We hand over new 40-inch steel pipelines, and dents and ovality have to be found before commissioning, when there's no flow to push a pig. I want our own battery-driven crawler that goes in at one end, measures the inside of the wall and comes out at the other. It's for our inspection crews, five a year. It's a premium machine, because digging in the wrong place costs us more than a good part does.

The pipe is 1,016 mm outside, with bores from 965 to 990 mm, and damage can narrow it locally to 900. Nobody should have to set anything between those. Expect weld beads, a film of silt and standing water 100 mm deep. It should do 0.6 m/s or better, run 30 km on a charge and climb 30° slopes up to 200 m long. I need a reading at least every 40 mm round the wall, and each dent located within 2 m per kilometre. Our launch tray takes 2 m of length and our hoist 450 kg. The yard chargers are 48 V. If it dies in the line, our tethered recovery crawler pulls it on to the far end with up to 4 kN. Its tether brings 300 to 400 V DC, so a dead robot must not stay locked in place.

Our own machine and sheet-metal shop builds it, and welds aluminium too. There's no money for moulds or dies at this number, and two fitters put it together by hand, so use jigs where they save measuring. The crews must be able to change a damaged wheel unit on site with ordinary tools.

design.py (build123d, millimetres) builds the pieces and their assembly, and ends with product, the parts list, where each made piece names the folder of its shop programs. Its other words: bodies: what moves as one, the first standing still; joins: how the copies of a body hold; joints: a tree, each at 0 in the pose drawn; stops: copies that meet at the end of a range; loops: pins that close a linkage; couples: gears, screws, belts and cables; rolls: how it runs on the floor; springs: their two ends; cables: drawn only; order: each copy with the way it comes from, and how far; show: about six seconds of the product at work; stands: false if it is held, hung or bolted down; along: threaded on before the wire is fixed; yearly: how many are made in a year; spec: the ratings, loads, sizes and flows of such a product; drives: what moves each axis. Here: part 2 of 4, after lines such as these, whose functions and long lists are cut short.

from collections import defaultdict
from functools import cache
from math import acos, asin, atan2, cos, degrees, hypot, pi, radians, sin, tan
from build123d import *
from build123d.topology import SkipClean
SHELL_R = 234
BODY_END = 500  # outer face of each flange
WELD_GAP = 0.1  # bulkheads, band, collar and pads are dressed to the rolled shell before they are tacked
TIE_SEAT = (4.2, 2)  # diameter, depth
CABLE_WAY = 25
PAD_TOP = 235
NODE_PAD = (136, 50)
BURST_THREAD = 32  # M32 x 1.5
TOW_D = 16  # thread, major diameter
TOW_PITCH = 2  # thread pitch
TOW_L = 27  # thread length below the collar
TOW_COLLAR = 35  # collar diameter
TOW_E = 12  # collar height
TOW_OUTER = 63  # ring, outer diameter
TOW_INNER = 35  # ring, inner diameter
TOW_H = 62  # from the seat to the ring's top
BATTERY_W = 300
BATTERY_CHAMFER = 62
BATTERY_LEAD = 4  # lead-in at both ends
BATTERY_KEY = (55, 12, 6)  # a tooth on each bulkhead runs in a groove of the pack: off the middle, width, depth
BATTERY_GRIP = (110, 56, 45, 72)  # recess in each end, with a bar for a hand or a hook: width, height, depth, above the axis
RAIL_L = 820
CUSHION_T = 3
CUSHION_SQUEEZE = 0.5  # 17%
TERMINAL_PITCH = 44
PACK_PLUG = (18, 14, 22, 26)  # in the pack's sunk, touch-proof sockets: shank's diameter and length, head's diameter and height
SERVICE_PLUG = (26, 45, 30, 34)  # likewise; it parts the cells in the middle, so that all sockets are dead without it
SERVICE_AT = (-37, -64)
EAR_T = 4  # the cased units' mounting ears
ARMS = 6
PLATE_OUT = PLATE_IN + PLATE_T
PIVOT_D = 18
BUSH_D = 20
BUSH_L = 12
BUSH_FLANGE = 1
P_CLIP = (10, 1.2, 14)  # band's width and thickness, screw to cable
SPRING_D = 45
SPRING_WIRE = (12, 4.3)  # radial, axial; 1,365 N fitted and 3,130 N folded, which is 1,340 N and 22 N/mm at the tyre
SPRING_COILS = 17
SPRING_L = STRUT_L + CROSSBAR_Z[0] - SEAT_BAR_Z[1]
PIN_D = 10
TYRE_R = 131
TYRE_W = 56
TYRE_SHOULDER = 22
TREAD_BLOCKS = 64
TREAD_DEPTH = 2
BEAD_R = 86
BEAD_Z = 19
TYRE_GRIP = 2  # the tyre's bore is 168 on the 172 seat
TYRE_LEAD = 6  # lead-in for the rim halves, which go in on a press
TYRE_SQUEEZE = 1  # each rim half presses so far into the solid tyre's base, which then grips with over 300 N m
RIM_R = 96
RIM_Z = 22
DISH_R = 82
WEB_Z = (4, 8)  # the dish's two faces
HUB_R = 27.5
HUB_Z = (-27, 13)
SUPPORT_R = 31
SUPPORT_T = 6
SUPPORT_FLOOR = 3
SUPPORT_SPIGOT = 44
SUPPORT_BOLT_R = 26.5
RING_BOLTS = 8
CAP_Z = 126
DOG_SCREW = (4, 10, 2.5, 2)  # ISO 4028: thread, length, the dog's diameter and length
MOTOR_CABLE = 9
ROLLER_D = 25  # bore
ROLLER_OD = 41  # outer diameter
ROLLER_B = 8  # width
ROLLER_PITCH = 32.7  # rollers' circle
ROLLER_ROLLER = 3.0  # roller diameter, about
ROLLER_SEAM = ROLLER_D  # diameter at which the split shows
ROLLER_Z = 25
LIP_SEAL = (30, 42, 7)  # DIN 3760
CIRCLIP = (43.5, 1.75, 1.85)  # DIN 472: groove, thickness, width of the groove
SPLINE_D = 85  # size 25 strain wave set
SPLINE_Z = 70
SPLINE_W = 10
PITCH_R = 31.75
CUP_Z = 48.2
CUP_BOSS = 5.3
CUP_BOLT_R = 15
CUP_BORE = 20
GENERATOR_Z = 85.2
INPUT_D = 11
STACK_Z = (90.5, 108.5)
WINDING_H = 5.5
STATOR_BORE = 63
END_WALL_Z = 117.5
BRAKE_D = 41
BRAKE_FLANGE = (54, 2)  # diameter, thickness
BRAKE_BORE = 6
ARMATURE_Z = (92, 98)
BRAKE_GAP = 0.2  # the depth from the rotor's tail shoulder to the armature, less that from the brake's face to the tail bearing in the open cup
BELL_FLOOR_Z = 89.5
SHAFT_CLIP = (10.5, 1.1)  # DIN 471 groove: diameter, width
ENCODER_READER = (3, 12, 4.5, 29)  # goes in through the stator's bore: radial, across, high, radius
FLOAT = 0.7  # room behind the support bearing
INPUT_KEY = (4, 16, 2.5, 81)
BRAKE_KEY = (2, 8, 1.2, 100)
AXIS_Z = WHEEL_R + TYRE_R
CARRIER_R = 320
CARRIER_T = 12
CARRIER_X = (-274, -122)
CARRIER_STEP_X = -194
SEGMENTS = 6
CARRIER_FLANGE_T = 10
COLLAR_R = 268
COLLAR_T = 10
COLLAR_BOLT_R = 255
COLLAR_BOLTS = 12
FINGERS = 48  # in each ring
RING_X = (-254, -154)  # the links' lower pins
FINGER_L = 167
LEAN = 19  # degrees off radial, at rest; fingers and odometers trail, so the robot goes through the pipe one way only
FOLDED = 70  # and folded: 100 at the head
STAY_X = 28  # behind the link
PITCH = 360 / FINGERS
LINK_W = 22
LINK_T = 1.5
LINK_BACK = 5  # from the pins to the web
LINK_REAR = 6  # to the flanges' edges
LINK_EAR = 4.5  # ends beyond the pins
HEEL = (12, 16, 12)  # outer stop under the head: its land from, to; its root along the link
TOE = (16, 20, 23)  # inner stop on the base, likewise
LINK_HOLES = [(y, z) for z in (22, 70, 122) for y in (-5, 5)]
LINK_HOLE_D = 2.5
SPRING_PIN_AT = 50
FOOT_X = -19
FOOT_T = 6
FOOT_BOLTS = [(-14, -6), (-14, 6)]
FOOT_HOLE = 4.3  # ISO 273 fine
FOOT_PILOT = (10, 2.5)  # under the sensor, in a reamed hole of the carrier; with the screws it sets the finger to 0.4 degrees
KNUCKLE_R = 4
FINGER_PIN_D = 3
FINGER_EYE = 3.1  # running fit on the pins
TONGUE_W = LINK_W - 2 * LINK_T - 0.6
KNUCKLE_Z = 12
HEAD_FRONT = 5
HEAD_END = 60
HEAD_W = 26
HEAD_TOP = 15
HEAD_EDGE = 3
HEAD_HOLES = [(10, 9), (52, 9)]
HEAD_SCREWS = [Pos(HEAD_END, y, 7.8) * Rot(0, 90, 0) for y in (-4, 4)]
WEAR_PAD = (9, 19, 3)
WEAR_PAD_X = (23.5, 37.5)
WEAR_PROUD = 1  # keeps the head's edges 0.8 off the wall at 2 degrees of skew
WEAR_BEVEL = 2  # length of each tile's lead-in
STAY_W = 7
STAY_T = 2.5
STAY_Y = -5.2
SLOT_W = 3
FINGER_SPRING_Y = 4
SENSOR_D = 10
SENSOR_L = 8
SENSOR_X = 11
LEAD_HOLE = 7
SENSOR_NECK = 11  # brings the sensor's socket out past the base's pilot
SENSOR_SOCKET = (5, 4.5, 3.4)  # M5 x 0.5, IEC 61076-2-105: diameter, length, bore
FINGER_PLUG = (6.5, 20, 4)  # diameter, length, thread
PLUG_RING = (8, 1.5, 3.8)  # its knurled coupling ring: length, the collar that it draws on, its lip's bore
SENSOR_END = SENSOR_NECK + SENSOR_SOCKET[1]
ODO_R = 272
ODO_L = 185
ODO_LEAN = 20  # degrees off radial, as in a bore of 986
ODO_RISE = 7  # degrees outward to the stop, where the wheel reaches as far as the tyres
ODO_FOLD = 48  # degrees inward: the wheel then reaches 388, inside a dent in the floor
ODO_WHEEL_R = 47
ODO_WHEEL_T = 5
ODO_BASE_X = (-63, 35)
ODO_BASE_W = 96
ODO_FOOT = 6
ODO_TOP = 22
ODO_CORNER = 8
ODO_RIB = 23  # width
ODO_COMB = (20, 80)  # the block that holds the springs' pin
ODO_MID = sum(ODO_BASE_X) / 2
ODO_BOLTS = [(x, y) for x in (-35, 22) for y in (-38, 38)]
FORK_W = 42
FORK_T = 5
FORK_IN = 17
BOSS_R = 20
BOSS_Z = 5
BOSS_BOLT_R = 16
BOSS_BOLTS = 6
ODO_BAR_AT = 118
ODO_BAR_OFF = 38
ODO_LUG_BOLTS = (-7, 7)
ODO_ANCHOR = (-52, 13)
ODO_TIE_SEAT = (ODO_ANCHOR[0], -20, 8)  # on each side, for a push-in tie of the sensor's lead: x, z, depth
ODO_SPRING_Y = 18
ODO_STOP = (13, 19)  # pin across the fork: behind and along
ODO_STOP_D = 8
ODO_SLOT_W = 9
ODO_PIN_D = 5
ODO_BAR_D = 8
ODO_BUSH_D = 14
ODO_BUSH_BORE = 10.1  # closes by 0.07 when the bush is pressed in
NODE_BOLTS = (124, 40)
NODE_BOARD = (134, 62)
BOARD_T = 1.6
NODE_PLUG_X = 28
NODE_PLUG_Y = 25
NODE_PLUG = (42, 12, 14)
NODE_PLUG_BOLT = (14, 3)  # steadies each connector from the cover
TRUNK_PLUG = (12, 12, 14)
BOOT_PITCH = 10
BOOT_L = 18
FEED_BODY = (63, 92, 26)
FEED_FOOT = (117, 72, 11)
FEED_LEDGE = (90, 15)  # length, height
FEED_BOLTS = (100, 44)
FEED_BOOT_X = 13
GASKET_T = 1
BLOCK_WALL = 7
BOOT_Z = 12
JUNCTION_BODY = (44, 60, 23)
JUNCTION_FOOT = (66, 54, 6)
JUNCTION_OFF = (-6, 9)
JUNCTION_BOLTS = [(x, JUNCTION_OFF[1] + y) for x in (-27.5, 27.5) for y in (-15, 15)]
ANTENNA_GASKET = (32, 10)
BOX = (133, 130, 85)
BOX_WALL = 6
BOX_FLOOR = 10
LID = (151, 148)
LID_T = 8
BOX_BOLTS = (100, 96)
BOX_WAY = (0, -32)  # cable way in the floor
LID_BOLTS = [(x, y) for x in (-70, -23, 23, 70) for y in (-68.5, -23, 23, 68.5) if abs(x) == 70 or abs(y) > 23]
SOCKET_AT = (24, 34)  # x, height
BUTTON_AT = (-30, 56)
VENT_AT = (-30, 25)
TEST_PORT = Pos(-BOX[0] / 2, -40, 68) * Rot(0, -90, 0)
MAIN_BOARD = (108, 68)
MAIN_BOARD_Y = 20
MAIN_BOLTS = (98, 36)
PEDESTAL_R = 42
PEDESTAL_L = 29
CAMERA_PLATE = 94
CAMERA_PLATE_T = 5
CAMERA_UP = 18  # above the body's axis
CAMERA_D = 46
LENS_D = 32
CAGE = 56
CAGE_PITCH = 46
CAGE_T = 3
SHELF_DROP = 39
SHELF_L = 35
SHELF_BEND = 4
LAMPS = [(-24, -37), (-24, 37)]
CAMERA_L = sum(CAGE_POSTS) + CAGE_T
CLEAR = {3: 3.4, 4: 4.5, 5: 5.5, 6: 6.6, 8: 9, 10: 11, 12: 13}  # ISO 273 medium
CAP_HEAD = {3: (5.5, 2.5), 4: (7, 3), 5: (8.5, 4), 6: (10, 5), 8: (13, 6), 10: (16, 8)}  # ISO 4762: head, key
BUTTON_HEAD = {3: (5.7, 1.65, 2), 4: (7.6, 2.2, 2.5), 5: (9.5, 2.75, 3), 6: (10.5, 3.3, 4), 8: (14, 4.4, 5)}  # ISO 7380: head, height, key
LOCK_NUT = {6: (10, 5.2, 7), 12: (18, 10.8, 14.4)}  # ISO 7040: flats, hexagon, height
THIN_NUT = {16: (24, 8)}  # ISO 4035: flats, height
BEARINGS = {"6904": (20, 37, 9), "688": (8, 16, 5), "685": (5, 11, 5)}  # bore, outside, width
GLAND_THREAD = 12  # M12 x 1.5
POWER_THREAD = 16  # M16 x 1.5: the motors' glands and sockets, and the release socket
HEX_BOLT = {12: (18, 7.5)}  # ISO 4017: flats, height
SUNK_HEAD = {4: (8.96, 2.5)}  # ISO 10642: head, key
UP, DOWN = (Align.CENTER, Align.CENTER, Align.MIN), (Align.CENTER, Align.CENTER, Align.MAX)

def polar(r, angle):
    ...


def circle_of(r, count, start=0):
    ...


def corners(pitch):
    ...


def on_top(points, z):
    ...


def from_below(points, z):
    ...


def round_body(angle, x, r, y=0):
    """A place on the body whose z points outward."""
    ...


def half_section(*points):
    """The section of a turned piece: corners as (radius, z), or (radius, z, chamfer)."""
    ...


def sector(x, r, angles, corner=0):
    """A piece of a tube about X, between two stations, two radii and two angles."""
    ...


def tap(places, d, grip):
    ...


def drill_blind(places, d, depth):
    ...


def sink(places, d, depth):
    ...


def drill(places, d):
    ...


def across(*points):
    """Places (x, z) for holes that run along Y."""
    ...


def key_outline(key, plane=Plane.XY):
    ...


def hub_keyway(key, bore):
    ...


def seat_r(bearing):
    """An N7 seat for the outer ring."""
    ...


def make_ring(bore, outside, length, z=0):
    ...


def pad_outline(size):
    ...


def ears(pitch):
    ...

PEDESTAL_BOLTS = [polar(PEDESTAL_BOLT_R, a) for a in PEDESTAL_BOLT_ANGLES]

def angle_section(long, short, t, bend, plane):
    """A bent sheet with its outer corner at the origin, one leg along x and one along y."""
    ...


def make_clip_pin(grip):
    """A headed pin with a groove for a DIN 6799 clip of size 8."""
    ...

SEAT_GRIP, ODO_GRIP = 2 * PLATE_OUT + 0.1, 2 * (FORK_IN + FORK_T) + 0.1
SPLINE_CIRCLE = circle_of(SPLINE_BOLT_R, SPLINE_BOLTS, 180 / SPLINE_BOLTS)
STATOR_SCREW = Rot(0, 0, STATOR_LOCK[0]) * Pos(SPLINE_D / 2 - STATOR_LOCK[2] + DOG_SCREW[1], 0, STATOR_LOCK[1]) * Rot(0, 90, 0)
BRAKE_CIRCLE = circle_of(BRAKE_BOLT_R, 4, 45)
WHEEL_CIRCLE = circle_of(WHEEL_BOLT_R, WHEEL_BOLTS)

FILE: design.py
def make_rim_half():
    with BuildPart() as rim:
        revolve(half_section((HUB_R + 0.03, WEB_Z[0], 0.5), (DISH_R, WEB_Z[0]), (DISH_R, 0), (BEAD_R, 0, 0.5), (BEAD_R, BEAD_Z), (RIM_R, BEAD_Z, 0.8), (RIM_R, RIM_Z, 0.8), (DISH_R, RIM_Z, 1),
                             (DISH_R, WEB_Z[1], 2), (HUB_R + 0.03, WEB_Z[1])), Axis.Z)
        drill(WHEEL_CIRCLE, CLEAR[6])
    return rim.part


def make_support_flange():
    """Its G7 seat lets the bearing float, and lets it pull off with the support plate once the arm is on the bench."""
    seat, spigot, outer = BEARINGS["6904"], (SUPPORT_SPIGOT - 0.04) / 2, -PLATE_OUT - SUPPORT_T
    bore, floor = seat[1] / 2 + 0.01, HUB_Z[0] - seat[2] - FLOAT
    with BuildPart() as flange:
        revolve(half_section((0, outer), (SUPPORT_R, outer, 0.5), (SUPPORT_R, -PLATE_OUT), (spigot, -PLATE_OUT), (spigot, HUB_Z[0], 0.8), (bore, HUB_Z[0], 0.4), (bore, floor),
                             (16, floor), (16, outer + SUPPORT_FLOOR), (0, outer + SUPPORT_FLOOR)), Axis.Z)
        drill(circle_of(SUPPORT_BOLT_R, RING_BOLTS), CLEAR[4])
    return flange.part


# ======== Probe rings
COLLAR_CIRCLE = circle_of(COLLAR_BOLT_R, COLLAR_BOLTS, 180 / COLLAR_BOLTS)
SEGMENT_ARC, SEGMENT_BOLT_R = 360 / SEGMENTS, CARRIER_R - CARRIER_T / 2
SEGMENT_BOLT_ANGLES = [PITCH * (k + 1.5) for k in range(FINGERS // SEGMENTS - 1)]
SEGMENT_FINGERS = [(RING_X[ring], PITCH * (k + 1 - ring / 2)) for ring in (0, 1) for k in range(FINGERS // SEGMENTS)]
FLANGE_OUTER_BOLTS = [polar(SEGMENT_BOLT_R, SEGMENT_ARC * k + a - PITCH / 2) for k in (0, 1) for a in SEGMENT_BOLT_ANGLES]


def make_carrier_collar():
    with BuildPart() as collar:
        add(make_ring(2 * (SHELL_R + WELD_GAP), 2 * COLLAR_R, COLLAR_T))
        drill(COLLAR_CIRCLE, 6)
    return collar.part


def make_carrier_flange():
    """A third of the ring, so that it goes on between the seats."""
    with BuildPart() as flange:
        with BuildSketch():
            Circle(CARRIER_R)
            Circle(SHELL_R + 3, mode=Mode.SUBTRACT)
            Polygon((0, 0), *[polar(2 * CARRIER_R, a) for a in (0.1, 60, 119.9)], align=None, mode=Mode.INTERSECT)
        extrude(amount=CARRIER_FLANGE_T)
        drill(COLLAR_CIRCLE[:COLLAR_BOLTS // 3] + FLANGE_OUTER_BOLTS, CLEAR[6])
    return flange.part


SEGMENT_GAP = 0.15  # degrees at each edge


def make_carrier_segment():
    """Its edges step by half a pitch between the two rings of fingers."""
    cut = (CARRIER_R - CARRIER_T - 1, CARRIER_R + 1)
    with BuildPart() as segment:
        add(sector(CARRIER_X, (CARRIER_R - CARRIER_T, CARRIER_R), (SEGMENT_GAP, SEGMENT_ARC + PITCH / 2 - SEGMENT_GAP)))
        add(sector((CARRIER_X[0] - 1, CARRIER_STEP_X + 1), cut, (-1, PITCH / 2 + SEGMENT_GAP)), mode=Mode.SUBTRACT)
        add(sector((CARRIER_STEP_X - 1, CARRIER_X[1] + 1), cut, (SEGMENT_ARC - SEGMENT_GAP, SEGMENT_ARC + PITCH)), mode=Mode.SUBTRACT)
        sink([round_body(a, x + dx, CARRIER_R + 1, y) for x, a in SEGMENT_FINGERS for dx, y in FOOT_BOLTS], 4, CARRIER_T + 2)
        sink([round_body(a, x + SENSOR_X, CARRIER_R + 1) for x, a in SEGMENT_FINGERS], FOOT_PILOT[0], CARRIER_T + 2)
        tap([round_body(a, CARRIER_X[0], SEGMENT_BOLT_R) * Rot(0, -90, 0) for a in SEGMENT_BOLT_ANGLES], 6, 10)
    return segment.part


def tongue_outline(z):
    """The knuckles of a finger's base or head, with its two pins at height z."""
    with BuildSketch(Plane.XZ) as outline:
        with Locations((0, z)):
            Circle(KNUCKLE_R)
            Rectangle(STAY_X + KNUCKLE_R, 2 * KNUCKLE_R, align=(Align.MIN, Align.CENTER))
    return outline.sketch


def slot_outline(start, ys, z):
    with BuildSketch(Plane.XY.offset(z)) as outline:
        with Locations(*[(start + STAY_X / 2, y) for y in ys]):
            SlotCenterToCenter(STAY_X, SLOT_W)
    return outline.sketch


def make_finger_base():
    top = KNUCKLE_Z + KNUCKLE_R
    with BuildPart() as base:
        with Locations((FOOT_X, 0)):
            Box(STAY_X + KNUCKLE_R - FOOT_X, LINK_W, FOOT_T, align=(Align.MIN, Align.CENTER, Align.MIN))
        with Locations((-KNUCKLE_R, 0)):
            Box(STAY_X + 2 * KNUCKLE_R, TONGUE_W, KNUCKLE_Z, align=(Align.MIN, Align.CENTER, Align.MIN))
        extrude(tongue_outline(KNUCKLE_Z), TONGUE_W / 2, both=True)
        extrude(slot_outline(STAY_X - 6, [STAY_Y], top), -2 * KNUCKLE_R, mode=Mode.SUBTRACT)
        drill(across((0, KNUCKLE_Z), (STAY_X, KNUCKLE_Z)), FINGER_PIN_D)
        drill(FOOT_BOLTS, FOOT_HOLE)
        with Locations((SENSOR_X, 0)):
            Cylinder((FOOT_PILOT[0] - 0.06) / 2, FOOT_PILOT[1], align=DOWN)
        with Locations((SENSOR_X, 0, top)):
            CounterBoreHole(LEAD_HOLE / 2, SENSOR_D / 2 + 0.1, SENSOR_L)
    return base.part


def on_link(x, z, lean, pin=0):
    """A point of the base or the head, counted from its pin, as the link has it at that lean."""
    return x * cos(radians(lean)) - z * sin(radians(lean)), pin + x * sin(radians(lean)) + z * cos(radians(lean))


# The flanges' edge: a toe lands on the base when the finger is folded, and a heel under the head when it stands.
LINK_EDGE = [(LINK_REAR / 2, -LINK_EAR), *[on_link(x, FOOT_T - KNUCKLE_Z, FOLDED) for x in TOE[:2]], (LINK_REAR, TOE[2]), (LINK_REAR, FINGER_L - HEEL[2]),
             *[on_link(x, z, LEAN, FINGER_L) for x, z in ((HEEL[1], 0), (HEEL[1], KNUCKLE_R), (HEEL[0], KNUCKLE_R))], (LINK_REAR / 2, FINGER_L + LINK_EAR)]


def make_finger_link():
    """z runs from the lower pin to the upper one; the web faces the front."""
    web = -LINK_BACK - LINK_T
    with BuildPart() as link:
        with BuildSketch(Plane.XZ):
            Polygon((web, -LINK_EAR), *LINK_EDGE, (web, FINGER_L + LINK_EAR), align=None)
        extrude(amount=LINK_W / 2, both=True)
        with Locations((-LINK_BACK, 0, FINGER_L / 2)):
            Box(2 * STAY_X, LINK_W - 2 * LINK_T, 2 * FINGER_L, align=(Align.MIN, Align.CENTER, Align.CENTER), mode=Mode.SUBTRACT)
        fillet(link.edges().filter_by(Axis.Z).group_by(Axis.X)[1], LINK_T)
        fillet(link.edges().filter_by(Axis.Z).group_by(Axis.X)[0], 2 * LINK_T)
        drill(across((0, 0), (0, FINGER_L)), FINGER_EYE)
        drill(across((0, SPRING_PIN_AT)), FINGER_PIN_D)
        drill([Pos(0, y, z) * Rot(0, 90, 0) for y, z in LINK_HOLES], LINK_HOLE_D)
    return link.part


def make_finger_stay():
    with BuildPart() as stay:
        with BuildSketch():
            with Locations((0, FINGER_L / 2)):
                SlotCenterToCenter(FINGER_L, STAY_W, rotation=90)
        extrude(amount=STAY_T)
        drill([(0, 0), (0, FINGER_L)], FINGER_EYE)
    return stay.part


def make_probe_head():
    with BuildPart() as head:
        with Locations((HEAD_FRONT, 0, KNUCKLE_R)):
            Box(HEAD_END - HEAD_FRONT, HEAD_W, HEAD_TOP - KNUCKLE_R, align=(Align.MIN, Align.CENTER, Align.MIN))
        fillet(head.edges().filter_by(Axis.Y).group_by(Axis.Z)[-1], HEAD_EDGE)  # rides over weld beads
        extrude(tongue_outline(0), TONGUE_W / 2, both=True)
        extrude(slot_outline(5.5, [STAY_Y, FINGER_SPRING_Y], KNUCKLE_R), -2 * KNUCKLE_R, mode=Mode.SUBTRACT)
        with BuildSketch(Plane.XY.offset(HEAD_TOP)):
            with Locations(*[(x, 0) for x in WEAR_PAD_X]):
                RectangleRounded(WEAR_PAD[0] + 0.2, WEAR_PAD[1] + 0.2, 1.6)
        extrude(amount=WEAR_PROUD - WEAR_PAD[2], mode=Mode.SUBTRACT)
        drill(across((0, 0), (STAY_X, 0)), FINGER_PIN_D)
        drill_blind([Pos(x, side * HEAD_W / 2, z) * Rot(-90 * side, 0, 0) for x, z in HEAD_HOLES for side in (-1, 1)], CLEAR[4], 4)  # a fixture holds the head by them for calibration
        tap(HEAD_SCREWS, 3, 6)
    return head.part


# ======== Odometer: the origin is on its pivot
ODO_SLOT_R = hypot(*ODO_STOP)
ODO_SLOT_ARC = ODO_RISE + ODO_FOLD - degrees((ODO_SLOT_W - ODO_STOP_D) / ODO_SLOT_R)
ODO_SLOT_START = degrees(atan2(ODO_STOP[1], ODO_STOP[0])) - ODO_LEAN - (ODO_FOLD - ODO_RISE + ODO_SLOT_ARC) / 2


def stop_slot():
    """The fork's stop pin runs in it from end to end."""
    with BuildSketch(Plane.XZ) as slot:
        with BuildLine(mode=Mode.PRIVATE):
            path = CenterArc((0, 0), ODO_SLOT_R, ODO_SLOT_START, ODO_SLOT_ARC)
        SlotArc(path, ODO_SLOT_W)
    return slot.sketch


def make_odometer_base():
    low, length = PAD_TOP - ODO_R, ODO_BASE_X[1] - ODO_BASE_X[0]
    start = (Align.MIN, Align.CENTER, Align.MIN)
    with BuildPart() as base:
        with Locations((ODO_BASE_X[0], 0, low)):
            Box(length, ODO_RIB, ODO_TOP - low, align=start)
            Box(*ODO_COMB, ODO_TOP - low, align=start)
            fillet([e for e in base.edges().filter_by(Axis.Z).group_by(Axis.X)[1] if abs(e.center().Y) < ODO_RIB], 10)
            ends = base.edges().filter_by(Axis.Y).group_by(Axis.Z)[-1].group_by(Axis.X)
            fillet(ends[0] + ends[-1], ODO_CORNER)
            Box(length, ODO_BASE_W, ODO_FOOT, align=start)
        with Locations((ODO_MID, -ODO_SPRING_Y, ODO_TOP), (ODO_MID, ODO_SPRING_Y, ODO_TOP)):
            Box(length, 2 * ODO_SPRING_Y - ODO_RIB, 18, align=DOWN, mode=Mode.SUBTRACT)  # for the springs' loops
        drill(across((0, 0)), ODO_BUSH_D)
        drill(across(ODO_ANCHOR), ODO_PIN_D)
        drill_blind([Pos(ODO_TIE_SEAT[0], side * ODO_COMB[1] / 2, ODO_TIE_SEAT[1]) * Rot(-90 * side, 0, 0) for side in (-1, 1)], TIE_SEAT[0], ODO_TIE_SEAT[2])
        extrude(stop_slot(), ODO_RIB / 2, both=True, mode=Mode.SUBTRACT)
        drill(ODO_BOLTS, CLEAR[6])
    return base.part


def make_odometer_bush():
    flange, bore = FORK_IN - ODO_RIB / 2 - 0.15, ODO_BUSH_BORE / 2
    with BuildPart() as bush:
        revolve(half_section((bore, flange, 0.4), (12, flange, 0.4), (12, 0), (ODO_BUSH_D / 2 + 0.03, 0), (ODO_BUSH_D / 2 + 0.03, -10, 0.5), (bore, -10)), Axis.Z)
    return bush.part


def make_odometer_pin():
    return make_clip_pin(ODO_GRIP)


BOSS_CIRCLE = circle_of(BOSS_BOLT_R, BOSS_BOLTS)


def make_fork_plate():
    """y runs from the pivot to the axle."""
    with BuildPart() as plate:
        with BuildSketch():
            with Locations((0, ODO_L / 2)):
                SlotCenterToCenter(ODO_L, FORK_W, rotation=90)
        extrude(amount=FORK_T)
        drill([(0, 0)], PIN_D)
        drill([ODO_STOP], ODO_STOP_D)
        drill([(x, ODO_BAR_AT) for x in ODO_LUG_BOLTS], 4)
        with Locations((0, ODO_L)):
            Hole(SENSOR_D / 2 + 0.25)
            drill(BOSS_CIRCLE, CLEAR[3])
    return plate.part


def make_spring_lug():
    with BuildPart() as lug:
        with BuildSketch():
            with Locations(((ODO_LUG_BOLTS[1] - ODO_BAR_OFF) / 2, 0)):
                RectangleRounded(ODO_BAR_OFF + ODO_LUG_BOLTS[1] + 14, 17, 6)
        extrude(amount=FORK_T)
        drill([(x, 0) for x in (-ODO_BAR_OFF, *ODO_LUG_BOLTS)], CLEAR[4])
    return lug.part


def make_spring_bar():
    end = FORK_IN + FORK_T
    with BuildPart() as bar:
        revolve(half_section((0, -end), (ODO_BAR_D / 2 - 0.1, -end, 0.3), (ODO_BAR_D / 2 - 0.1, end, 0.3), (0, end)), Axis.Z)
        tap(on_top([(0, 0)], end) + from_below([(0, 0)], -end), 4, 5)
    return bar.part


def make_odometer_boss():
    bearing = BEARINGS["688"]
    with BuildPart() as boss:
        revolve(half_section((seat_r(bearing), BOSS_Z, 0.3), (BOSS_R, BOSS_Z, 0.5), (BOSS_R, FORK_IN, 0.3), (SENSOR_D / 2 + 0.1, FORK_IN), (SENSOR_D / 2 + 0.1, BOSS_Z + bearing[2] + 1),
                             (6.5, BOSS_Z + bearing[2] + 1), (6.5, BOSS_Z + bearing[2]), (seat_r(bearing), BOSS_Z + bearing[2])), Axis.Z)
        tap(on_top(BOSS_CIRCLE, FORK_IN), 3, 5)
    return boss.part


def make_odometer_axle():
    r, end = BEARINGS["688"][0] / 2, BOSS_Z + BEARINGS["688"][2]
    with BuildPart() as axle:
        revolve(half_section((0, -end), (r, -end, 0.4), (r, -BOSS_Z), (PIN_D / 2 - 0.025, -BOSS_Z, 0.3), (PIN_D / 2 - 0.025, BOSS_Z, 0.3), (r, BOSS_Z), (r, end, 0.4), (0, end)), Axis.Z)
    return axle.part


def make_odometer_wheel():
    with BuildPart() as wheel:
        revolve(half_section((PIN_D / 2, -4, 0.3), (12, -4), (12, -ODO_WHEEL_T / 2), (ODO_WHEEL_R, -ODO_WHEEL_T / 2, 0.8), (ODO_WHEEL_R, ODO_WHEEL_T / 2, 0.8), (12, ODO_WHEEL_T / 2), (12, 4), (PIN_D / 2, 4, 0.3)), Axis.Z)
    return wheel.part


# ======== Boxes on the shell
NODE_COVER_T = 2
NODE_PLUG_BOLTS = [(NODE_PLUG_X + NODE_PLUG_BOLT[0], side * (NODE_PLUG_Y + NODE_PLUG_BOLT[1])) for side in (-1, 1)]


def make_concentrator_cover():
    with BuildPart() as cover:
        with BuildSketch() as outline:
            Rectangle(NODE_PAD[0] + 2, NODE_PAD[1] + 4)
            with Locations((NODE_PLUG_X, 0)):
                Rectangle(NODE_PLUG[0] + 4, NODE_BOARD[1] + 4)
            fillet(outline.vertices(), 2.5)
        extrude(amount=NODE_COVER_T)
        drill(corners(NODE_BOLTS) + NODE_PLUG_BOLTS, CLEAR[3])
    return cover.part


def block_room(body, y=0):
    with BuildSketch() as room:
        with Locations((0, y)):
            RectangleRounded(body[0] - 2 * BLOCK_WALL, body[1] - 2 * BLOCK_WALL, 4.5)
    return room.sketch


FEED_BOOT = Pos(FEED_BOOT_X, FEED_BODY[1] / 2, BOOT_Z) * Rot(-90, 0, 0)
JUNCTION_BOOTS = [Pos(x, JUNCTION_OFF[0] + side * JUNCTION_BODY[1] / 2, BOOT_Z) * Rot(-90 * side, 0, 0) for x, side in ((0, 1), (-BOOT_PITCH, -1), (0, -1), (BOOT_PITCH, -1))]


def make_junction_block():
    with BuildPart() as block:
        with BuildSketch() as foot:
            for size, y in zip((JUNCTION_BODY, JUNCTION_FOOT), JUNCTION_OFF):
                with Locations((0, y)):
                    Rectangle(*size[:2])
            fillet([v for v in foot.vertices().group_by(Axis.Y)[1] if abs(v.X) < JUNCTION_FOOT[0] / 2 - 1], 4.5)
        extrude(amount=JUNCTION_FOOT[2])
        with Locations((0, JUNCTION_OFF[0])):
            Box(*JUNCTION_BODY, align=UP)
        extrude(block_room(JUNCTION_BODY, JUNCTION_OFF[0]), JUNCTION_BODY[2] - 4, mode=Mode.SUBTRACT)
        drill(JUNCTION_BOLTS, CLEAR[4])
        sink(JUNCTION_BOOTS, 6, BLOCK_WALL + 3)
    return block.part


def make_feed_block():
    with BuildPart() as block:
        with BuildSketch() as foot:
            Rectangle(*FEED_FOOT[:2])
            Rectangle(*FEED_BODY[:2])
            fillet(foot.vertices().sort_by_distance((0, 0))[:4], 4.5)
        extrude(amount=FEED_LEDGE[1])
        with Locations(*on_top(ears(FEED_FOOT[0]), FEED_FOOT[2])):
            Box(FEED_FOOT[0] - FEED_LEDGE[0], FEED_BODY[1], FEED_LEDGE[1], align=UP, mode=Mode.SUBTRACT)
        Box(*FEED_BODY, align=UP)
        extrude(block_room(FEED_BODY), FEED_BODY[2] - 4, mode=Mode.SUBTRACT)
        drill(corners(FEED_BOLTS), CLEAR[4])
        sink([FEED_BOOT], 6, BLOCK_WALL + 1)
    return block.part


def make_gasket(piece):
    """Cut to the underside of the piece that it seals."""
    with BuildPart() as gasket:
        extrude(piece.faces().sort_by(Axis.Z)[0], GASKET_T, dir=(0, 0, 1))
    return gasket.part


def make_feed_gasket():
    return make_gasket(make_feed_block())


def make_junction_gasket():
    return make_gasket(make_junction_block())


def make_antenna_gasket():
    with BuildPart() as gasket:
        Box(*ANTENNA_GASKET, GASKET_T, align=UP)
        Hole(3.1)
    return gasket.part


def make_box_gasket():
    return make_gasket(make_control_box())


def box_port(at):
    return Pos(at[0], -BOX[1] / 2, at[1]) * Rot(90, 0, 0)


def box_room(z):
    with BuildSketch(Plane.XY.offset(z)) as room:
        RectangleRounded(BOX[0] - 2 * BOX_WALL, BOX[1] - 2 * BOX_WALL, 13)
    return room.sketch


def make_control_box():
    with BuildPart() as box:
        extrude(pad_outline(BOX[:2]), BOX[2])
        extrude(Pos(0, 0, BOX[2]) * pad_outline(LID), -LID_T)
        extrude(box_room(BOX_FLOOR), BOX[2], mode=Mode.SUBTRACT)
        sink(on_top(LID_BOLTS, BOX[2]), 4, LID_T)
        drill(corners(BOX_BOLTS), CLEAR[6])
        drill([BOX_WAY], CABLE_WAY)
        drill([(x, y + MAIN_BOARD_Y) for x, y in corners(MAIN_BOLTS)], 3)
        for at, thread in ((SOCKET_AT, 24), (BUTTON_AT, 16), (VENT_AT, 12)):
            sink([box_port(at)], thread, BOX_WALL + 1)
        sink([TEST_PORT], 6, BOX_WALL + 1)  # for the body's leak test
    return box.part


def make_box_lid():
    with BuildPart() as lid:
        extrude(pad_outline(LID), LID_T)
        drill(LID_BOLTS, CLEAR[4])
    return lid.part

def make_lid_gasket():
    with BuildPart() as gasket:
        add(make_gasket(make_box_lid()))
        extrude(box_room(0), GASKET_T, mode=Mode.SUBTRACT)
    return gasket.part


# ======== Camera mount: z points ahead, x up
def make_camera_pedestal():
    with BuildPart() as pedestal:
        revolve(half_section((PEDESTAL_R - 14, 0, 0.5), (PEDESTAL_R, 0, 0.5), (PEDESTAL_R, PEDESTAL_L, 0.5), (PEDESTAL_R - 14, PEDESTAL_L, 0.5)), Axis.Z)
        drill(PEDESTAL_BOLTS, CLEAR[4])
    return pedestal.part


CAGE_BOLTS = corners((CAGE_PITCH, CAGE_PITCH))


def make_camera_plate():
    with BuildPart() as plate:
        extrude(pad_outline((CAMERA_PLATE, CAMERA_PLATE)), CAMERA_PLATE_T)
        drill(PEDESTAL_BOLTS, CLEAR[4])
        drill(LAMPS, 6)
        with Locations((CAMERA_UP, 0)):
            Hole(7)
            drill(CAGE_BOLTS, 3)
    return plate.part


def make_camera_cushion():  # presses the camera against its bezel
    return make_ring(CAMERA_D - 14, CAMERA_D - 4, CUSHION_T)


def make_camera_bezel():
    with BuildPart() as bezel:
        extrude(pad_outline((CAGE, CAGE)), CAGE_T)
        Hole(LENS_D / 2 + 0.2)
        drill(CAGE_BOLTS, CLEAR[3])
    return bezel.part


def make_camera_shield():
    """The origin is the bend's outer corner."""
    with BuildPart() as shield:
        extrude(angle_section(SHELF_DROP + CAGE / 2, SHELF_L, CAGE_T, SHELF_BEND, Plane.XZ), CAGE / 2, both=True)
        with Locations((SHELF_DROP, 0)):
            Hole(CAMERA_D / 2 + 0.2)
            drill(CAGE_BOLTS, CLEAR[3])
    return shield.part


# ======== Bought parts
def hexagon(flats, z):
    with BuildSketch(Plane.XY.offset(z)) as outline:
        RegularPolygon(flats / 2, 6, major_radius=False)
    return outline.sketch


def make_cap_screw(d, length):
    head, key = CAP_HEAD[d]
    with BuildPart() as screw:
        revolve(half_section((0, -length), (d / 2, -length, min(0.12 * d, 0.6)), (d / 2, 0), (head / 2, 0), (head / 2, d, 0.1 * d), (0, d)), Axis.Z)
        extrude(hexagon(key, d), -0.55 * d, mode=Mode.SUBTRACT)
    return screw.part


def make_button_screw(d, length):
    head, high, key = BUTTON_HEAD[d]
    with BuildPart() as screw:
        revolve(half_section((0, -length), (d / 2, -length, min(0.12 * d, 0.6)), (d / 2, 0), (head / 2, 0), (head / 2, 0.2 * high), (0.4 * head, 0.62 * high), (0.23 * head, high), (0, high)), Axis.Z)
        extrude(hexagon(key, high), -0.6 * high, mode=Mode.SUBTRACT)
    return screw.part


def make_sunk_screw(d, length):
    head, key = SUNK_HEAD[d]
    with BuildPart() as screw:
        revolve(half_section((0, -length), (d / 2, -length, 0.12 * d), (d / 2, (d - head) / 2), (head / 2, 0), (0, 0)), Axis.Z)
        extrude(hexagon(key, 0), -0.4 * d, mode=Mode.SUBTRACT)
    return screw.part


def make_dog_screw():
    r, length, dog, shoulder = DOG_SCREW[0] / 2, DOG_SCREW[1], DOG_SCREW[2] / 2, DOG_SCREW[3] - DOG_SCREW[1]
    with BuildPart() as screw:
        revolve(half_section((0, -length), (dog, -length, 0.2), (dog, shoulder), (r, shoulder, 0.5), (r, 0, 0.3), (0, 0)), Axis.Z)
        extrude(hexagon(2, 0), -2.5, mode=Mode.SUBTRACT)
    return screw.part


def make_thin_nut(d):
    flats, high = THIN_NUT[d]
    with BuildPart() as nut:
        extrude(hexagon(flats, 0), high)
        revolve(half_section((d / 2, 0), (flats / 2, 0), (0.6 * flats, 0.08 * flats), (0.6 * flats, high - 0.08 * flats), (flats / 2, high), (d / 2, high)), Axis.Z, mode=Mode.INTERSECT)
    return nut.part


def make_hex_bolt(d, length):
    flats, high = HEX_BOLT[d]
    with BuildPart() as bolt:
        revolve(half_section((0, -length), (d / 2, -length, 0.6), (d / 2, 0), (0, 0)), Axis.Z)
        extrude(hexagon(flats, 0), high)
    return bolt.part


def make_castle_nut():
    """DIN 935 M8; one of its slots lies along Y."""
    with BuildPart() as nut:
        extrude(hexagon(13, 0), 9.5)
        Hole(4)
        with Locations(*[Pos(0, 0, 6.5) * Rot(0, 0, 60 * k) for k in range(3)]):
            Box(2.5, 20, 3, align=UP, mode=Mode.SUBTRACT)
    return nut.part


def make_lock_nut(d):
    flats, hexagon_h, high = LOCK_NUT[d]
    with BuildPart() as nut:
        extrude(hexagon(flats, 0), high)
        revolve(half_section((d / 2, 0), (flats / 2, 0), (0.6 * flats, 0.08 * flats), (0.6 * flats, hexagon_h - 0.08 * flats), (0.49 * flats, hexagon_h), (0.47 * flats, hexagon_h),
                             (0.4 * flats, high), (d / 2, high)), Axis.Z, mode=Mode.INTERSECT)
    return nut.part


def make_dowel(d, length):  # grooved pins are drawn plain
    with BuildPart() as pin:
        Cylinder(d / 2, length, align=UP)
        chamfer(pin.edges().filter_by(GeomType.CIRCLE), d / 10)
    return pin.part


def make_slotted_pin(d, length):
    with BuildPart() as pin:
        add(make_ring(0.6 * d, d, length))
        Box(d, 0.12 * d, length, align=(Align.MIN, Align.CENTER, Align.MIN), mode=Mode.SUBTRACT)
    return pin.part


def make_magnet(d, high):
    with BuildPart() as magnet:
        Cylinder(d / 2, high, align=UP)
    return magnet.part


def make_hall_sensor(socket):
    neck, thread, bore = LEAD_HOLE / 2 - 0.1, SENSOR_SOCKET[0] / 2, SENSOR_SOCKET[2] / 2
    with BuildPart() as sensor:
        Cylinder(SENSOR_D / 2, SENSOR_L, align=UP)
        if socket:
            revolve(half_section((0, 0), (neck, 0), (neck, -SENSOR_NECK, 0.4), (thread, -SENSOR_NECK), (thread, -SENSOR_END, 0.3), (bore, -SENSOR_END), (bore, -SENSOR_NECK), (0, -SENSOR_NECK)), Axis.Z)
    return sensor.part


def make_finger_plug():  # its contacts and key are left out
    """z = 0 lies on the socket's end."""
    r, insert, collar, neck = FINGER_PLUG[0] / 2, SENSOR_SOCKET[2] / 2 - 0.05, SENSOR_SOCKET[0] / 2 - 0.1, PLUG_RING[2] / 2 - 0.1
    (_, length, thread), back = FINGER_PLUG, PLUG_RING[0] - FINGER_PLUG[2] + 0.2
    with BuildPart() as plug:
        revolve(half_section((0, -thread), (insert, -thread, 0.3), (insert, 0), (collar, 0), (collar, PLUG_RING[1]), (neck, PLUG_RING[1]), (neck, back), (r, back, 0.3), (r, length, 1.5), (0, length)), Axis.Z)
    return plug.part


def make_coupling_ring():
    r, bore, lip, mouth, back = FINGER_PLUG[0] / 2, SENSOR_SOCKET[0] / 2, PLUG_RING[2] / 2, -FINGER_PLUG[2], PLUG_RING[0] - FINGER_PLUG[2]
    with BuildPart() as ring:
        revolve(half_section((bore, mouth), (r, mouth), (r, back), (lip, back), (lip, PLUG_RING[1]), (bore, PLUG_RING[1])), Axis.Z)
    return ring.part


def make_blanking_plug():
    with BuildPart() as plug:
        Cylinder(SENSOR_D / 2, SENSOR_L, align=UP)
        sink([(0, 0, SENSOR_L)], SENSOR_D / 2, SENSOR_L / 2)
    return plug.part


def make_wear_pad():
    with BuildPart() as pad:
        Box(*WEAR_PAD, align=UP)
        chamfer(pad.edges().filter_by(Axis.Z), 1.5)
        for end in (-1, 1):
            split(bisect_by=Plane((end * (WEAR_PAD[0] / 2 - WEAR_BEVEL), 0, WEAR_PAD[2]), z_dir=(-end * WEAR_PROUD, 0, -WEAR_BEVEL)))
    return pad.part


def make_e_clip():
    with BuildPart() as clip:
        add(make_ring(8, 16, 1))
        Box(8, 6.5, 4, align=(Align.MIN, Align.CENTER, Align.CENTER), mode=Mode.SUBTRACT)
    return clip.part


def make_bore_circlip():
    with BuildPart() as clip:
        add(make_ring(CIRCLIP[0] - 7.5, CIRCLIP[0], CIRCLIP[1], ROLLER_Z - CIRCLIP[1]))
        Box(CIRCLIP[0], 9, 4 * ROLLER_Z, align=(Align.MIN, Align.CENTER, Align.CENTER), mode=Mode.SUBTRACT)
    return clip.part


def make_shaft_circlip():
    with BuildPart() as clip:
        add(make_ring(SHAFT_CLIP[0], SHAFT_CLIP[0] + 3.6, 1, BELL_FLOOR_Z))
        Box(INPUT_D, 2, 4 * CAP_Z, align=(Align.MAX, Align.CENTER, Align.CENTER), mode=Mode.SUBTRACT)
    return clip.part


def make_key(key):
    with BuildPart() as piece:
        extrude(key_outline(key), key[0])
    return piece.part


def make_inner_ring(size):
    bore, outside, width = BEARINGS[size]
    return make_ring(bore, bore + 0.32 * (outside - bore), width)


def make_outer_ring(size):
    bore, outside, width = BEARINGS[size]
    with BuildPart() as ring:
        add(make_ring(bore + 0.32 * (outside - bore) + 0.4, outside, width))
        chamfer(ring.edges().filter_by(GeomType.CIRCLE).group_by(SortBy.RADIUS)[-1], 0.3)
    return ring.part


def make_roller_outer_ring():
    p, h, c = ROLLER_PITCH / 2, ROLLER_ROLLER * 0.707, ROLLER_B / 2
    with BuildPart() as ring:
        with BuildSketch(Plane.XZ):
            with BuildLine():  # the V is the rollers' track
                Polyline((p + 0.25, 0), (ROLLER_OD / 2, 0), (ROLLER_OD / 2, ROLLER_B), (p + 0.25, ROLLER_B), (p + 0.25, c + h), (p + 0.25 + h, c), (p + 0.25, c - h), close=True)
            make_face()
        revolve(axis=Axis.Z)
        chamfer(ring.edges().filter_by(GeomType.CIRCLE).group_by(SortBy.RADIUS)[-1], ROLLER_B * 0.05)
        with BuildSketch(Plane.XZ):  # the seam, if this is the split ring
            with Locations((ROLLER_SEAM / 2, c)):
                Rectangle(0.8, ROLLER_B * 0.04)
        revolve(axis=Axis.Z, mode=Mode.SUBTRACT)
    return ring.part


def make_roller_inner_ring():
    p, h, c = ROLLER_PITCH / 2, ROLLER_ROLLER * 0.707, ROLLER_B / 2
    with BuildPart() as ring:
        with BuildSketch(Plane.XZ):
            with BuildLine():  # the row of crossed rollers is drawn as one ridge on this ring
                Polyline((ROLLER_D / 2, 0), (p - 0.25, 0), (p - 0.25, c - h), (p, c - h), (p + h, c), (p, c + h), (p - 0.25, c + h), (p - 0.25, ROLLER_B), (ROLLER_D / 2, ROLLER_B), close=True)
            make_face()
        revolve(axis=Axis.Z)
        chamfer(ring.edges().filter_by(GeomType.CIRCLE).group_by(SortBy.RADIUS)[0], ROLLER_B * 0.05)
        with BuildSketch(Plane.XZ):  # the seam, if this is the split ring
            with Locations((ROLLER_SEAM / 2, c)):
                Rectangle(0.8, ROLLER_B * 0.04)
        revolve(axis=Axis.Z, mode=Mode.SUBTRACT)
    return ring.part


def make_pivot_bush():
    with BuildPart() as bush:
        revolve(half_section((PIVOT_D / 2, BUSH_FLANGE), (13, BUSH_FLANGE), (13, 0), (BUSH_D / 2, 0), (BUSH_D / 2, BUSH_FLANGE - BUSH_L, 0.3), (PIVOT_D / 2, BUSH_FLANGE - BUSH_L)), Axis.Z)
    return bush.part


def make_lip_seal():
    lip, r, w = LIP_SEAL[0] / 2, LIP_SEAL[1] / 2, LIP_SEAL[2]
    with BuildPart() as seal:
        revolve(half_section((lip + 1, 0), (r, 0), (r, w, 0.4), (r - 1.4, w), (r - 1.4, 1.6), (lip + 2.4, 1.6), (lip + 2.4, w - 1), (lip + 0.8, w - 1), (lip, w - 2), (lip, w - 2.6)), Axis.Z)
    return seal.part


def make_o_ring(r, cord):
    with BuildPart() as ring:
        Torus(r, cord / 2)
    return ring.part


GLAND_H = 19
MOTOR_GLAND_H = 24
SOCKET_H = 14  # to the motor socket's shoulder
PLUG_OUTLET = (24, 20)  # the motor plug's nose: length, height


def make_gland():
    with BuildPart() as gland:
        revolve(half_section((0, -6), (GLAND_THREAD / 2, -6, 0.6), (GLAND_THREAD / 2, GLAND_H, 1.5), (0, GLAND_H)), Axis.Z)
        extrude(hexagon(13.5, 0), 4)
        extrude(hexagon(13.5, 7), 9)
        Hole(3.3)
    return gland.part


def make_motor_gland():
    with BuildPart() as gland:
        revolve(half_section((0, -5), (POWER_THREAD / 2, -5, 0.6), (POWER_THREAD / 2, 0), (9.8, 0), (9.8, 2), (9, 2), (9, MOTOR_GLAND_H, 2), (0, MOTOR_GLAND_H)), Axis.Z)
        extrude(hexagon(20, 2), 4)
        extrude(hexagon(20, 10), 10)
        Hole(MOTOR_CABLE / 2 + 0.05)
    return gland.part


def make_motor_socket():
    with BuildPart() as socket:
        revolve(half_section((0, -14), (POWER_THREAD / 2, -14, 0.6), (POWER_THREAD / 2, 0), (11.5, 0), (11.5, 3), (9, 3), (9, SOCKET_H + 8, 0.6), (0, SOCKET_H + 8)), Axis.Z)
        extrude(hexagon(20, 3), SOCKET_H - 3)
    return socket.part


def make_motor_plug():  # its coupling ring is drawn as part of it
    top = PLUG_OUTLET[1] + 8
    with BuildPart() as plug:
        revolve(half_section((9, 0), (11.5, 0, 0.5), (11.5, 11, 0.5), (10, 11), (10, top, 2), (0, top), (0, 10), (9, 10)), Axis.Z)
        with Locations(Pos(0, 0, PLUG_OUTLET[1]) * Rot(0, 90, 0)):
            Cylinder(6.5, PLUG_OUTLET[0], align=UP)
    return plug.part


def make_cable_clip():  # drawn closed
    """The origin is under its screw; the cable runs along X."""
    (wide, band, reach), r = P_CLIP, MOTOR_CABLE / 2
    with BuildPart() as clip:
        with BuildSketch(Plane.YZ):
            with Locations((reach, 0)):
                Rectangle(reach + wide / 2, 2 * band, align=(Align.MAX, Align.MIN))
            with Locations((reach, r + band)):
                Circle(r + band)
                Circle(r, mode=Mode.SUBTRACT)
        extrude(amount=wide / 2, both=True)
        Hole(CLEAR[4] / 2)
    return clip.part


def make_release_socket():  # its cone leads a recovery crawler's plug in
    r = POWER_THREAD / 2
    with BuildPart() as socket:
        revolve(half_section((0, -11), (r, -11, 0.6), (r, 16), (16, 26), (14, 26), (6, 16), (6, 6), (0, 6)), Axis.Z)
        extrude(hexagon(19, 0), 6)
    return socket.part


def make_tow_bolt():
    wire = (TOW_OUTER - TOW_INNER) / 2
    middle = TOW_H - TOW_OUTER / 2
    with BuildPart() as bolt:
        Cylinder(TOW_D / 2, TOW_L, align=(Align.CENTER, Align.CENTER, Align.MAX))
        chamfer(bolt.faces().sort_by(Axis.Z)[0].edges(), TOW_PITCH * 0.6)
        # the collar rises as a cone into the ring
        Cylinder(TOW_COLLAR / 2, 0.45 * TOW_E, align=(Align.CENTER, Align.CENTER, Align.MIN))
        with Locations((0, 0, 0.45 * TOW_E)):
            Cone(0.49 * TOW_COLLAR, 0.28 * wire, 0.55 * TOW_E, align=(Align.CENTER, Align.CENTER, Align.MIN))
        with Locations(Location((0, 0, middle), (90, 0, 0))):
            Torus(TOW_OUTER / 2 - wire / 2, wire / 2)
    return bolt.part


def make_burst_vent():  # lets a failed cell's gas out at 0.5 bar
    with BuildPart() as vent:
        revolve(half_section((0, -10), (BURST_THREAD / 2, -10, 0.6), (BURST_THREAD / 2, 0), (0, 0)), Axis.Z)
        extrude(hexagon(36, 0), 8)
        sink(from_below([(0, 0)], -10), 25, 13)
        sink([(0, 0, 8)], 25, 4.5)
    return vent.part


def make_boot():
    """A steel gland: its cap nut squeezes the rubber spout onto the lead."""
    with BuildPart() as boot:
        revolve(half_section((0, -6), (3, -6), (3, 0), (3.7, 0), (3.7, 7, 0.5), (2.8, 7), (2.6, BOOT_L), (0, BOOT_L)), Axis.Z)
        extrude(hexagon(8, 0), 2.5)
        Hole(1.6)
    return boot.part


def make_antenna():
    with BuildPart() as antenna:
        revolve(half_section((0, -6), (3, -6), (3, 0), (4, 0), (4, 2), (3, 2), (2.6, BOOT_L, 0.6), (0, BOOT_L)), Axis.Z)
    return antenna.part


def make_arm_spring():
    wide, thick = SPRING_WIRE
    r, high = (SPRING_D - wide) / 2, SPRING_L - thick - 0.4
    pitch = high / SPRING_COILS
    with BuildPart() as coil:
        with BuildLine():
            Helix(pitch, pitch, r, center=(0, 0, thick / 2 + 0.2))
        with BuildSketch(Plane.XZ):
            with Locations((r, thick / 2 + 0.2)):
                Rectangle(wide - 0.2, thick)
        sweep(is_frenet=True)
    with BuildPart() as spring:
        with Locations(*[(0, 0, k * pitch) for k in range(SPRING_COILS)]):
            add(coil.part)
        for z in (0, SPRING_L - thick / 2):
            add(make_ring(SPRING_D - 2 * wide, SPRING_D, thick / 2, z))  # closed and ground ends
    return spring.part


def make_tension_spring(size, span, pins):  # its close coils are drawn as a tube
    """Between two pins at z = 0 and z = span."""
    r, wire, shank = size[0] / 2, size[1], size[2]
    low, high = r - wire - pins[0] / 2, span - (r - wire - pins[1] / 2)
    with BuildPart() as spring:
        revolve(half_section((r - wire, low + r + 2), (0, low + r + wire), (0, low + r - wire / 2), (wire / 3, low + r - wire / 2), (wire / 3, low + r + 0.2), (r, low + r + 1.5), (r, high - shank - 1.5), (wire / 3, high - shank),
                             (wire / 3, high - r + wire / 2), (0, high - r + wire / 2), (0, high - shank - wire), (r - wire, high - shank - 2)), Axis.Z)
        with BuildSketch(Plane.XZ):
            with Locations((0, low), (0, high)):
                Circle(r)
                Circle(r - wire, mode=Mode.SUBTRACT)
        extrude(amount=wire / 2, both=True)
    return spring.part


def tyre_section():
    bore, base, side = BEAD_R - TYRE_GRIP, BEAD_Z + TYRE_SQUEEZE, TYRE_W / 2
    with BuildSketch(Plane.XZ) as section:
        with BuildLine():
            Polyline((bore, 0), (bore, base - TYRE_LEAD), (BEAD_R + 0.5, base), (RIM_R + 0.5, base), (RIM_R + 2, RIM_Z + 1), (TYRE_R - TYRE_SHOULDER - 3, side), (TYRE_R, side), (TYRE_R, 0))
            mirror(about=Plane.XZ)
        make_face()
        fillet([v for v in section.vertices().group_by(Axis.X)[-1] if abs(v.Y) > 1], TYRE_SHOULDER)
    return section.sketch


def make_tyre():
    flat = TYRE_W / 2 - TYRE_SHOULDER
    rows = [(0, 0, 0)] + [(side * flat, side * 17 * k, (k + 1) % 2) for side in (-1, 1) for k in range(4)]
    with BuildPart() as tyre:
        revolve(tyre_section(), Axis.Z)
        with Locations(*[Rot(0, 0, 360 * (k + shift / 2 + 0.25) / TREAD_BLOCKS) * Pos(TYRE_R - TYRE_SHOULDER, 0, z) * Rot(0, -tilt, 0) * Pos(TYRE_SHOULDER, 0, 0) * Rot(45, 0, 0)
                         for z, tilt, shift in rows for k in range(TREAD_BLOCKS)]):
            Box(2 * TREAD_DEPTH, 5.5, 5.5, mode=Mode.SUBTRACT)  # diamond tread
    return tyre.part


def make_circular_spline():
    with BuildPart() as spline:
        revolve(half_section((PITCH_R, SPLINE_Z), (SPLINE_D / 2, SPLINE_Z, 0.8), (SPLINE_D / 2, SPLINE_Z + SPLINE_W, 0.8), (PITCH_R, SPLINE_Z + SPLINE_W)), Axis.Z)
        drill(SPLINE_CIRCLE, CLEAR[4])
    return spline.part


def make_flexspline():
    r, top = PITCH_R - 0.25, SPLINE_Z + SPLINE_W
    with BuildPart() as cup:
        revolve(half_section((CUP_BORE / 2, CUP_Z), (CUP_BORE, CUP_Z), (CUP_BORE, CUP_Z + 0.4), (r, CUP_Z + 0.4, 3), (r, top), (r - 1, top), (r - 1, CUP_Z + 1.2, 2.6), (CUP_BORE, CUP_Z + 1.2),
                             (CUP_BORE, CUP_Z + CUP_BOSS), (CUP_BORE / 2, CUP_Z + CUP_BOSS)), Axis.Z)
        drill(circle_of(CUP_BOLT_R, RING_BOLTS), CLEAR[6])
    return cup.part


def make_wave_generator():
    r, top = PITCH_R - 1.5, SPLINE_Z + SPLINE_W - 0.3
    with BuildPart() as plug:
        revolve(half_section((INPUT_D / 2, SPLINE_Z), (r, SPLINE_Z, 0.5), (r, top), (r - 2.5, top), (r - 2.5, top - 3), (r - 6, top - 3), (r - 6, top), (12.5, top), (12.5, GENERATOR_Z), (INPUT_D / 2, GENERATOR_Z)), Axis.Z)
        hub_keyway(INPUT_KEY, INPUT_D)
    return plug.part


def make_stator():
    r, bore, low, high = SPLINE_D / 2, STATOR_BORE / 2, STACK_Z[0] - WINDING_H, STACK_Z[1] + WINDING_H
    with BuildPart() as stator:
        revolve(half_section((bore, STACK_Z[0]), (bore + 1.3, STACK_Z[0]), (bore + 1.3, low, 1.6), (r - 2.2, low, 1.6), (r - 2.2, STACK_Z[0]), (r, STACK_Z[0]), (r, STACK_Z[1]), (r - 2.2, STACK_Z[1]),
                             (r - 2.2, high, 1.6), (bore + 1.3, high, 1.6), (bore + 1.3, STACK_Z[1]), (bore, STACK_Z[1])), Axis.Z)
        sink([STATOR_SCREW], DOG_SCREW[2] + 0.3, DOG_SCREW[1])
    return stator.part


def make_encoder_reader():
    with BuildPart() as reader:
        with Locations((-ENCODER_READER[3], 0, END_WALL_Z)):
            Box(*ENCODER_READER[:3], align=DOWN)
    return reader.part


def make_brake():
    face, back, bore = ARMATURE_Z[1] + BRAKE_GAP, END_WALL_Z - BRAKE_FLANGE[1], 9.5
    with BuildPart() as brake:
        revolve(half_section((bore, face), (BRAKE_D / 2, face), (BRAKE_D / 2, back), (BRAKE_FLANGE[0] / 2, back), (BRAKE_FLANGE[0] / 2, END_WALL_Z), (bore, END_WALL_Z)), Axis.Z)
        drill(on_top(BRAKE_CIRCLE, END_WALL_Z), CLEAR[3])
    return brake.part


def make_brake_armature():
    (low, face), r, hub = ARMATURE_Z, BRAKE_D / 2 - 0.5, 8
    with BuildPart() as armature:
        revolve(half_section((BRAKE_BORE / 2, low), (r, low), (r, face), (hub, face), (hub, face + hub), (BRAKE_BORE / 2, face + hub)), Axis.Z)
        hub_keyway(BRAKE_KEY, BRAKE_BORE)
    return armature.part


def make_module(pitch, width, height, ribs=0, studs=0):
    """A cased electrical unit with two mounting ears; ribs are fins or fuse caps."""
    length = pitch - 14
    with BuildPart() as module:
        Box(pitch + 14, width, EAR_T, align=UP)
        Box(length, width, height, align=UP)
        drill(ears(pitch), CLEAR[4])
        with Locations((0, 0, height)):
            if ribs:
                with GridLocations(length / ribs, 0, ribs, 1):
                    Box(0.5 * length / ribs, 0.7 * width, 6, align=UP)
            if studs:
                with GridLocations(length / 2, 0, studs, 1):
                    Cylinder(6, 8, align=UP)
    return module.part


BATTERY_END = RAIL_L / 2 - CUSHION_T + CUSHION_SQUEEZE
TERMINALS = [(0, TERMINAL_PITCH / 2), (0, -TERMINAL_PITCH / 2)]


def make_battery():
    with BuildPart() as battery:
        Box(2 * BATTERY_END, BATTERY_W, BATTERY_W)
        chamfer(battery.edges().filter_by(Axis.X), BATTERY_CHAMFER)
        chamfer(battery.edges().filter_by(Axis.X, reverse=True), BATTERY_LEAD)
        with Locations((0, BATTERY_KEY[0], BATTERY_W / 2)):
            Box(RAIL_L, BATTERY_KEY[1] + 4, BATTERY_KEY[2] + 2, align=DOWN, mode=Mode.SUBTRACT)
        for end in (-1, 1):
            with Locations((end * BATTERY_END, 0, BATTERY_GRIP[3])):
                Box(2 * BATTERY_GRIP[2], *BATTERY_GRIP[:2], mode=Mode.SUBTRACT)
                with Locations(*across((-end * 9, 0))):
                    Cylinder(7, BATTERY_GRIP[0])
        sink([Pos(end * BATTERY_END, y, z) * Rot(0, end * 90, 0) for end in (-1, 1) for z, y in TERMINALS], *PACK_PLUG[:2])  # power in front; charging and management behind
        sink([Pos(-BATTERY_END, *SERVICE_AT[::-1]) * Rot(0, -90, 0)], *SERVICE_PLUG[:2])
    return battery.part


def make_pack_plug(size):  # its contacts, key and latch are left out
    shank, length, head, high = size
    with BuildPart() as plug:
        revolve(half_section((0, -length), (shank / 2, -length, 1), (shank / 2, 0), (head / 2, 0), (head / 2, high, 1.5), (0, high)), Axis.Z)
    return plug.part


def make_standoff(length):
    with BuildPart() as post:
        extrude(hexagon(5.5, 0), length)
        Cylinder(1.5, 6, align=DOWN)
        sink([(0, 0, length)], 3, 7)
    return post.part


def make_board(size, bolts):
    with BuildPart() as board:
        Box(*size, BOARD_T, align=UP)
        drill(corners(bolts), 3.2)
    return board.part


def make_concentrator_board():
    return make_board(NODE_BOARD, NODE_BOLTS)


def make_controller_board():
    return make_board(MAIN_BOARD, MAIN_BOLTS)


PLUG_INSERTS = [(side * NODE_PLUG_BOLT[0], NODE_PLUG_BOLT[1]) for side in (-1, 1)]


def make_probe_connector():
    with BuildPart() as plug:
        Box(*NODE_PLUG, align=UP)
        with Locations(*[Pos((k - 1.5) * BOOT_PITCH, NODE_PLUG[1] / 2, NODE_PLUG[2] / 2) * Rot(-90, 0, 0) for k in range(4)]):
            Cylinder(2.6, BOOT_L, align=UP)
        sink(on_top(PLUG_INSERTS, NODE_PLUG[2]), 3, 6)
    return plug.part


def make_trunk_connector():
    with BuildPart() as plug:
        Box(*TRUNK_PLUG, align=UP)
        with Locations(*across((0, TRUNK_PLUG[2] / 2))):
            Cylinder(4.5, TRUNK_PLUG[1] / 2 + BOOT_L, align=UP)
    return plug.part


def make_charging_socket():
    with BuildPart() as socket:
        revolve(half_section((0, -18), (12, -18), (12, 0), (26.5, 0), (26.5, 6, 1), (21, 6), (21, 26, 1), (18, 26), (18, 8), (0, 8)), Axis.Z)
        with Locations(*on_top(circle_of(9, 3, 30), 8)):
            Cylinder(2.5, 13, align=UP)
    return socket.part


def make_stop_button():
    with BuildPart() as button:
        revolve(half_section((0, -26), (7, -26), (7, -10), (8, -10), (8, 0), (9.5, 0), (9.5, 2.5), (7.5, 2.5), (7.5, 6, 1), (0, 6)), Axis.Z)
    return button.part


def make_vent():
    with BuildPart() as vent:
        revolve(half_section((0, -8), (6, -8, 0.6), (6, 0), (10.5, 0), (10.5, 2), (0, 2)), Axis.Z)
        extrude(hexagon(16, 2), 6)
    return vent.part


def make_camera():
    r, lens, back = CAMERA_D / 2, LENS_D / 2, CUSHION_T - CUSHION_SQUEEZE
    with BuildPart() as camera:
        revolve(half_section((0, back), (r, back, 1), (r, CAMERA_L, 1), (lens, CAMERA_L), (lens, CAMERA_L + CAGE_T), (lens - 3, CAMERA_L + CAGE_T), (lens - 6, CAMERA_L - 1), (0, CAMERA_L - 1)), Axis.Z)
    return camera.part


def make_lamp():
    with BuildPart() as lamp:
        revolve(half_section((0, -CAMERA_PLATE_T), (3, -CAMERA_PLATE_T), (3, 0), (9, 0), (9, 9), (6, 9), (6, 17), (9, 19), (9, 28), (7.5, 28), (4, 25), (0, 25)), Axis.Z)
    return lamp.part


# ======== Where every copy goes, how it is held and moves, and in what order it is fitted
PLACES, BODIES = defaultdict(list), defaultdict(list)
JOINS, JOINTS, STOPS, LOOPS, COUPLES, DRIVES, COILS, CABLES, ORDER = ([] for _ in range(9))
BODY = Pos(0, 0, AXIS_Z)
X, Y, Z = Vector(1, 0, 0), Vector(0, 1, 0), Vector(0, 0, 1)
FLIP = Rot(180, 0, 0)
LEAD_GREY = "#9aa0a4 plastic"


def point(frame, *at):
    return list((frame * Pos(*at) if at else frame).position)


def heading(frame, way):
    return [round(v, 12) for v in ((frame * Pos(Vector(way).normalized())).position - frame.position)]


def station(angle, end=1):
    """z points outward at that angle, x toward that end of the body."""
    return BODY * Rot(angle, 0, 0) * Rot(0, 0, 90 - 90 * end)


def along_x(x):
    return Location(Plane((x, 0, 0), x_dir=(0, 0, 1), z_dir=(1, 0, 0)))


def put(piece, frame, places=(Location(),), body="frame", **joins):
    """Places copies of a piece, joins them (weld=[copy], ...) and gives their names."""
    names = [f"{piece}-{len(PLACES[piece]) + k + 1}" for k in range(len(places))]
    PLACES[piece] += [frame * place for place in places]
    BODIES[body] += names
    JOINS.extend([name, other, kind] for kind, others in joins.items() for other in others for name in names)
    return names


def step(names, frame=None, way=Z, travel=40):
    return {"put": names} if frame is None else {"put": names, "from": heading(frame, way), "travel": travel}


def screws(kind, frame, places, body="frame"):
    """The step that drives a set of parallel screws."""
    return step(put(kind, frame, places, body), frame * places[0], travel=int(kind.rpartition("x")[2]) + 2)


def unit(name, steps, frame, way=Z, travel=60):
    """Builds a group on the bench, and fits it."""
    return [{"group": name, "steps": steps}, step(["@" + name], frame, way, travel)]


def joint(name, on, frame, axis=Y, kind="hinge", **more):
    JOINTS.append({"name": name, "type": kind, "on": on, "moves": name, "at": point(frame), "axis": heading(frame, axis), **more})


def stop(name, at, first, second):
    STOPS.append({"joint": name, "at": at, "between": [first[0], second[0]]})


def route(frame, *marks, body="frame"):
    return [[body, point(frame, *at), heading(frame, way)] for at, way in marks]


def cable(d, finish, *routes):
    CABLES.append({"d": d, "finish": finish, "through": sum(routes, [])})


def between(a, b):
    """The place and span of a spring from a to b, both in one XZ plane."""
    way = b.position - a.position
    return Pos(a.position) * Rot(0, degrees(atan2(way.X, way.Z)), 0), way.length


ENDS = {end: station(0, end) * along_x(BODY_END) for end in (-1, 1)}
ARM_STATIONS = [(end, 60 * k) for end in (-1, 1) for k in range(ARMS)]
CARRIER_START = 90
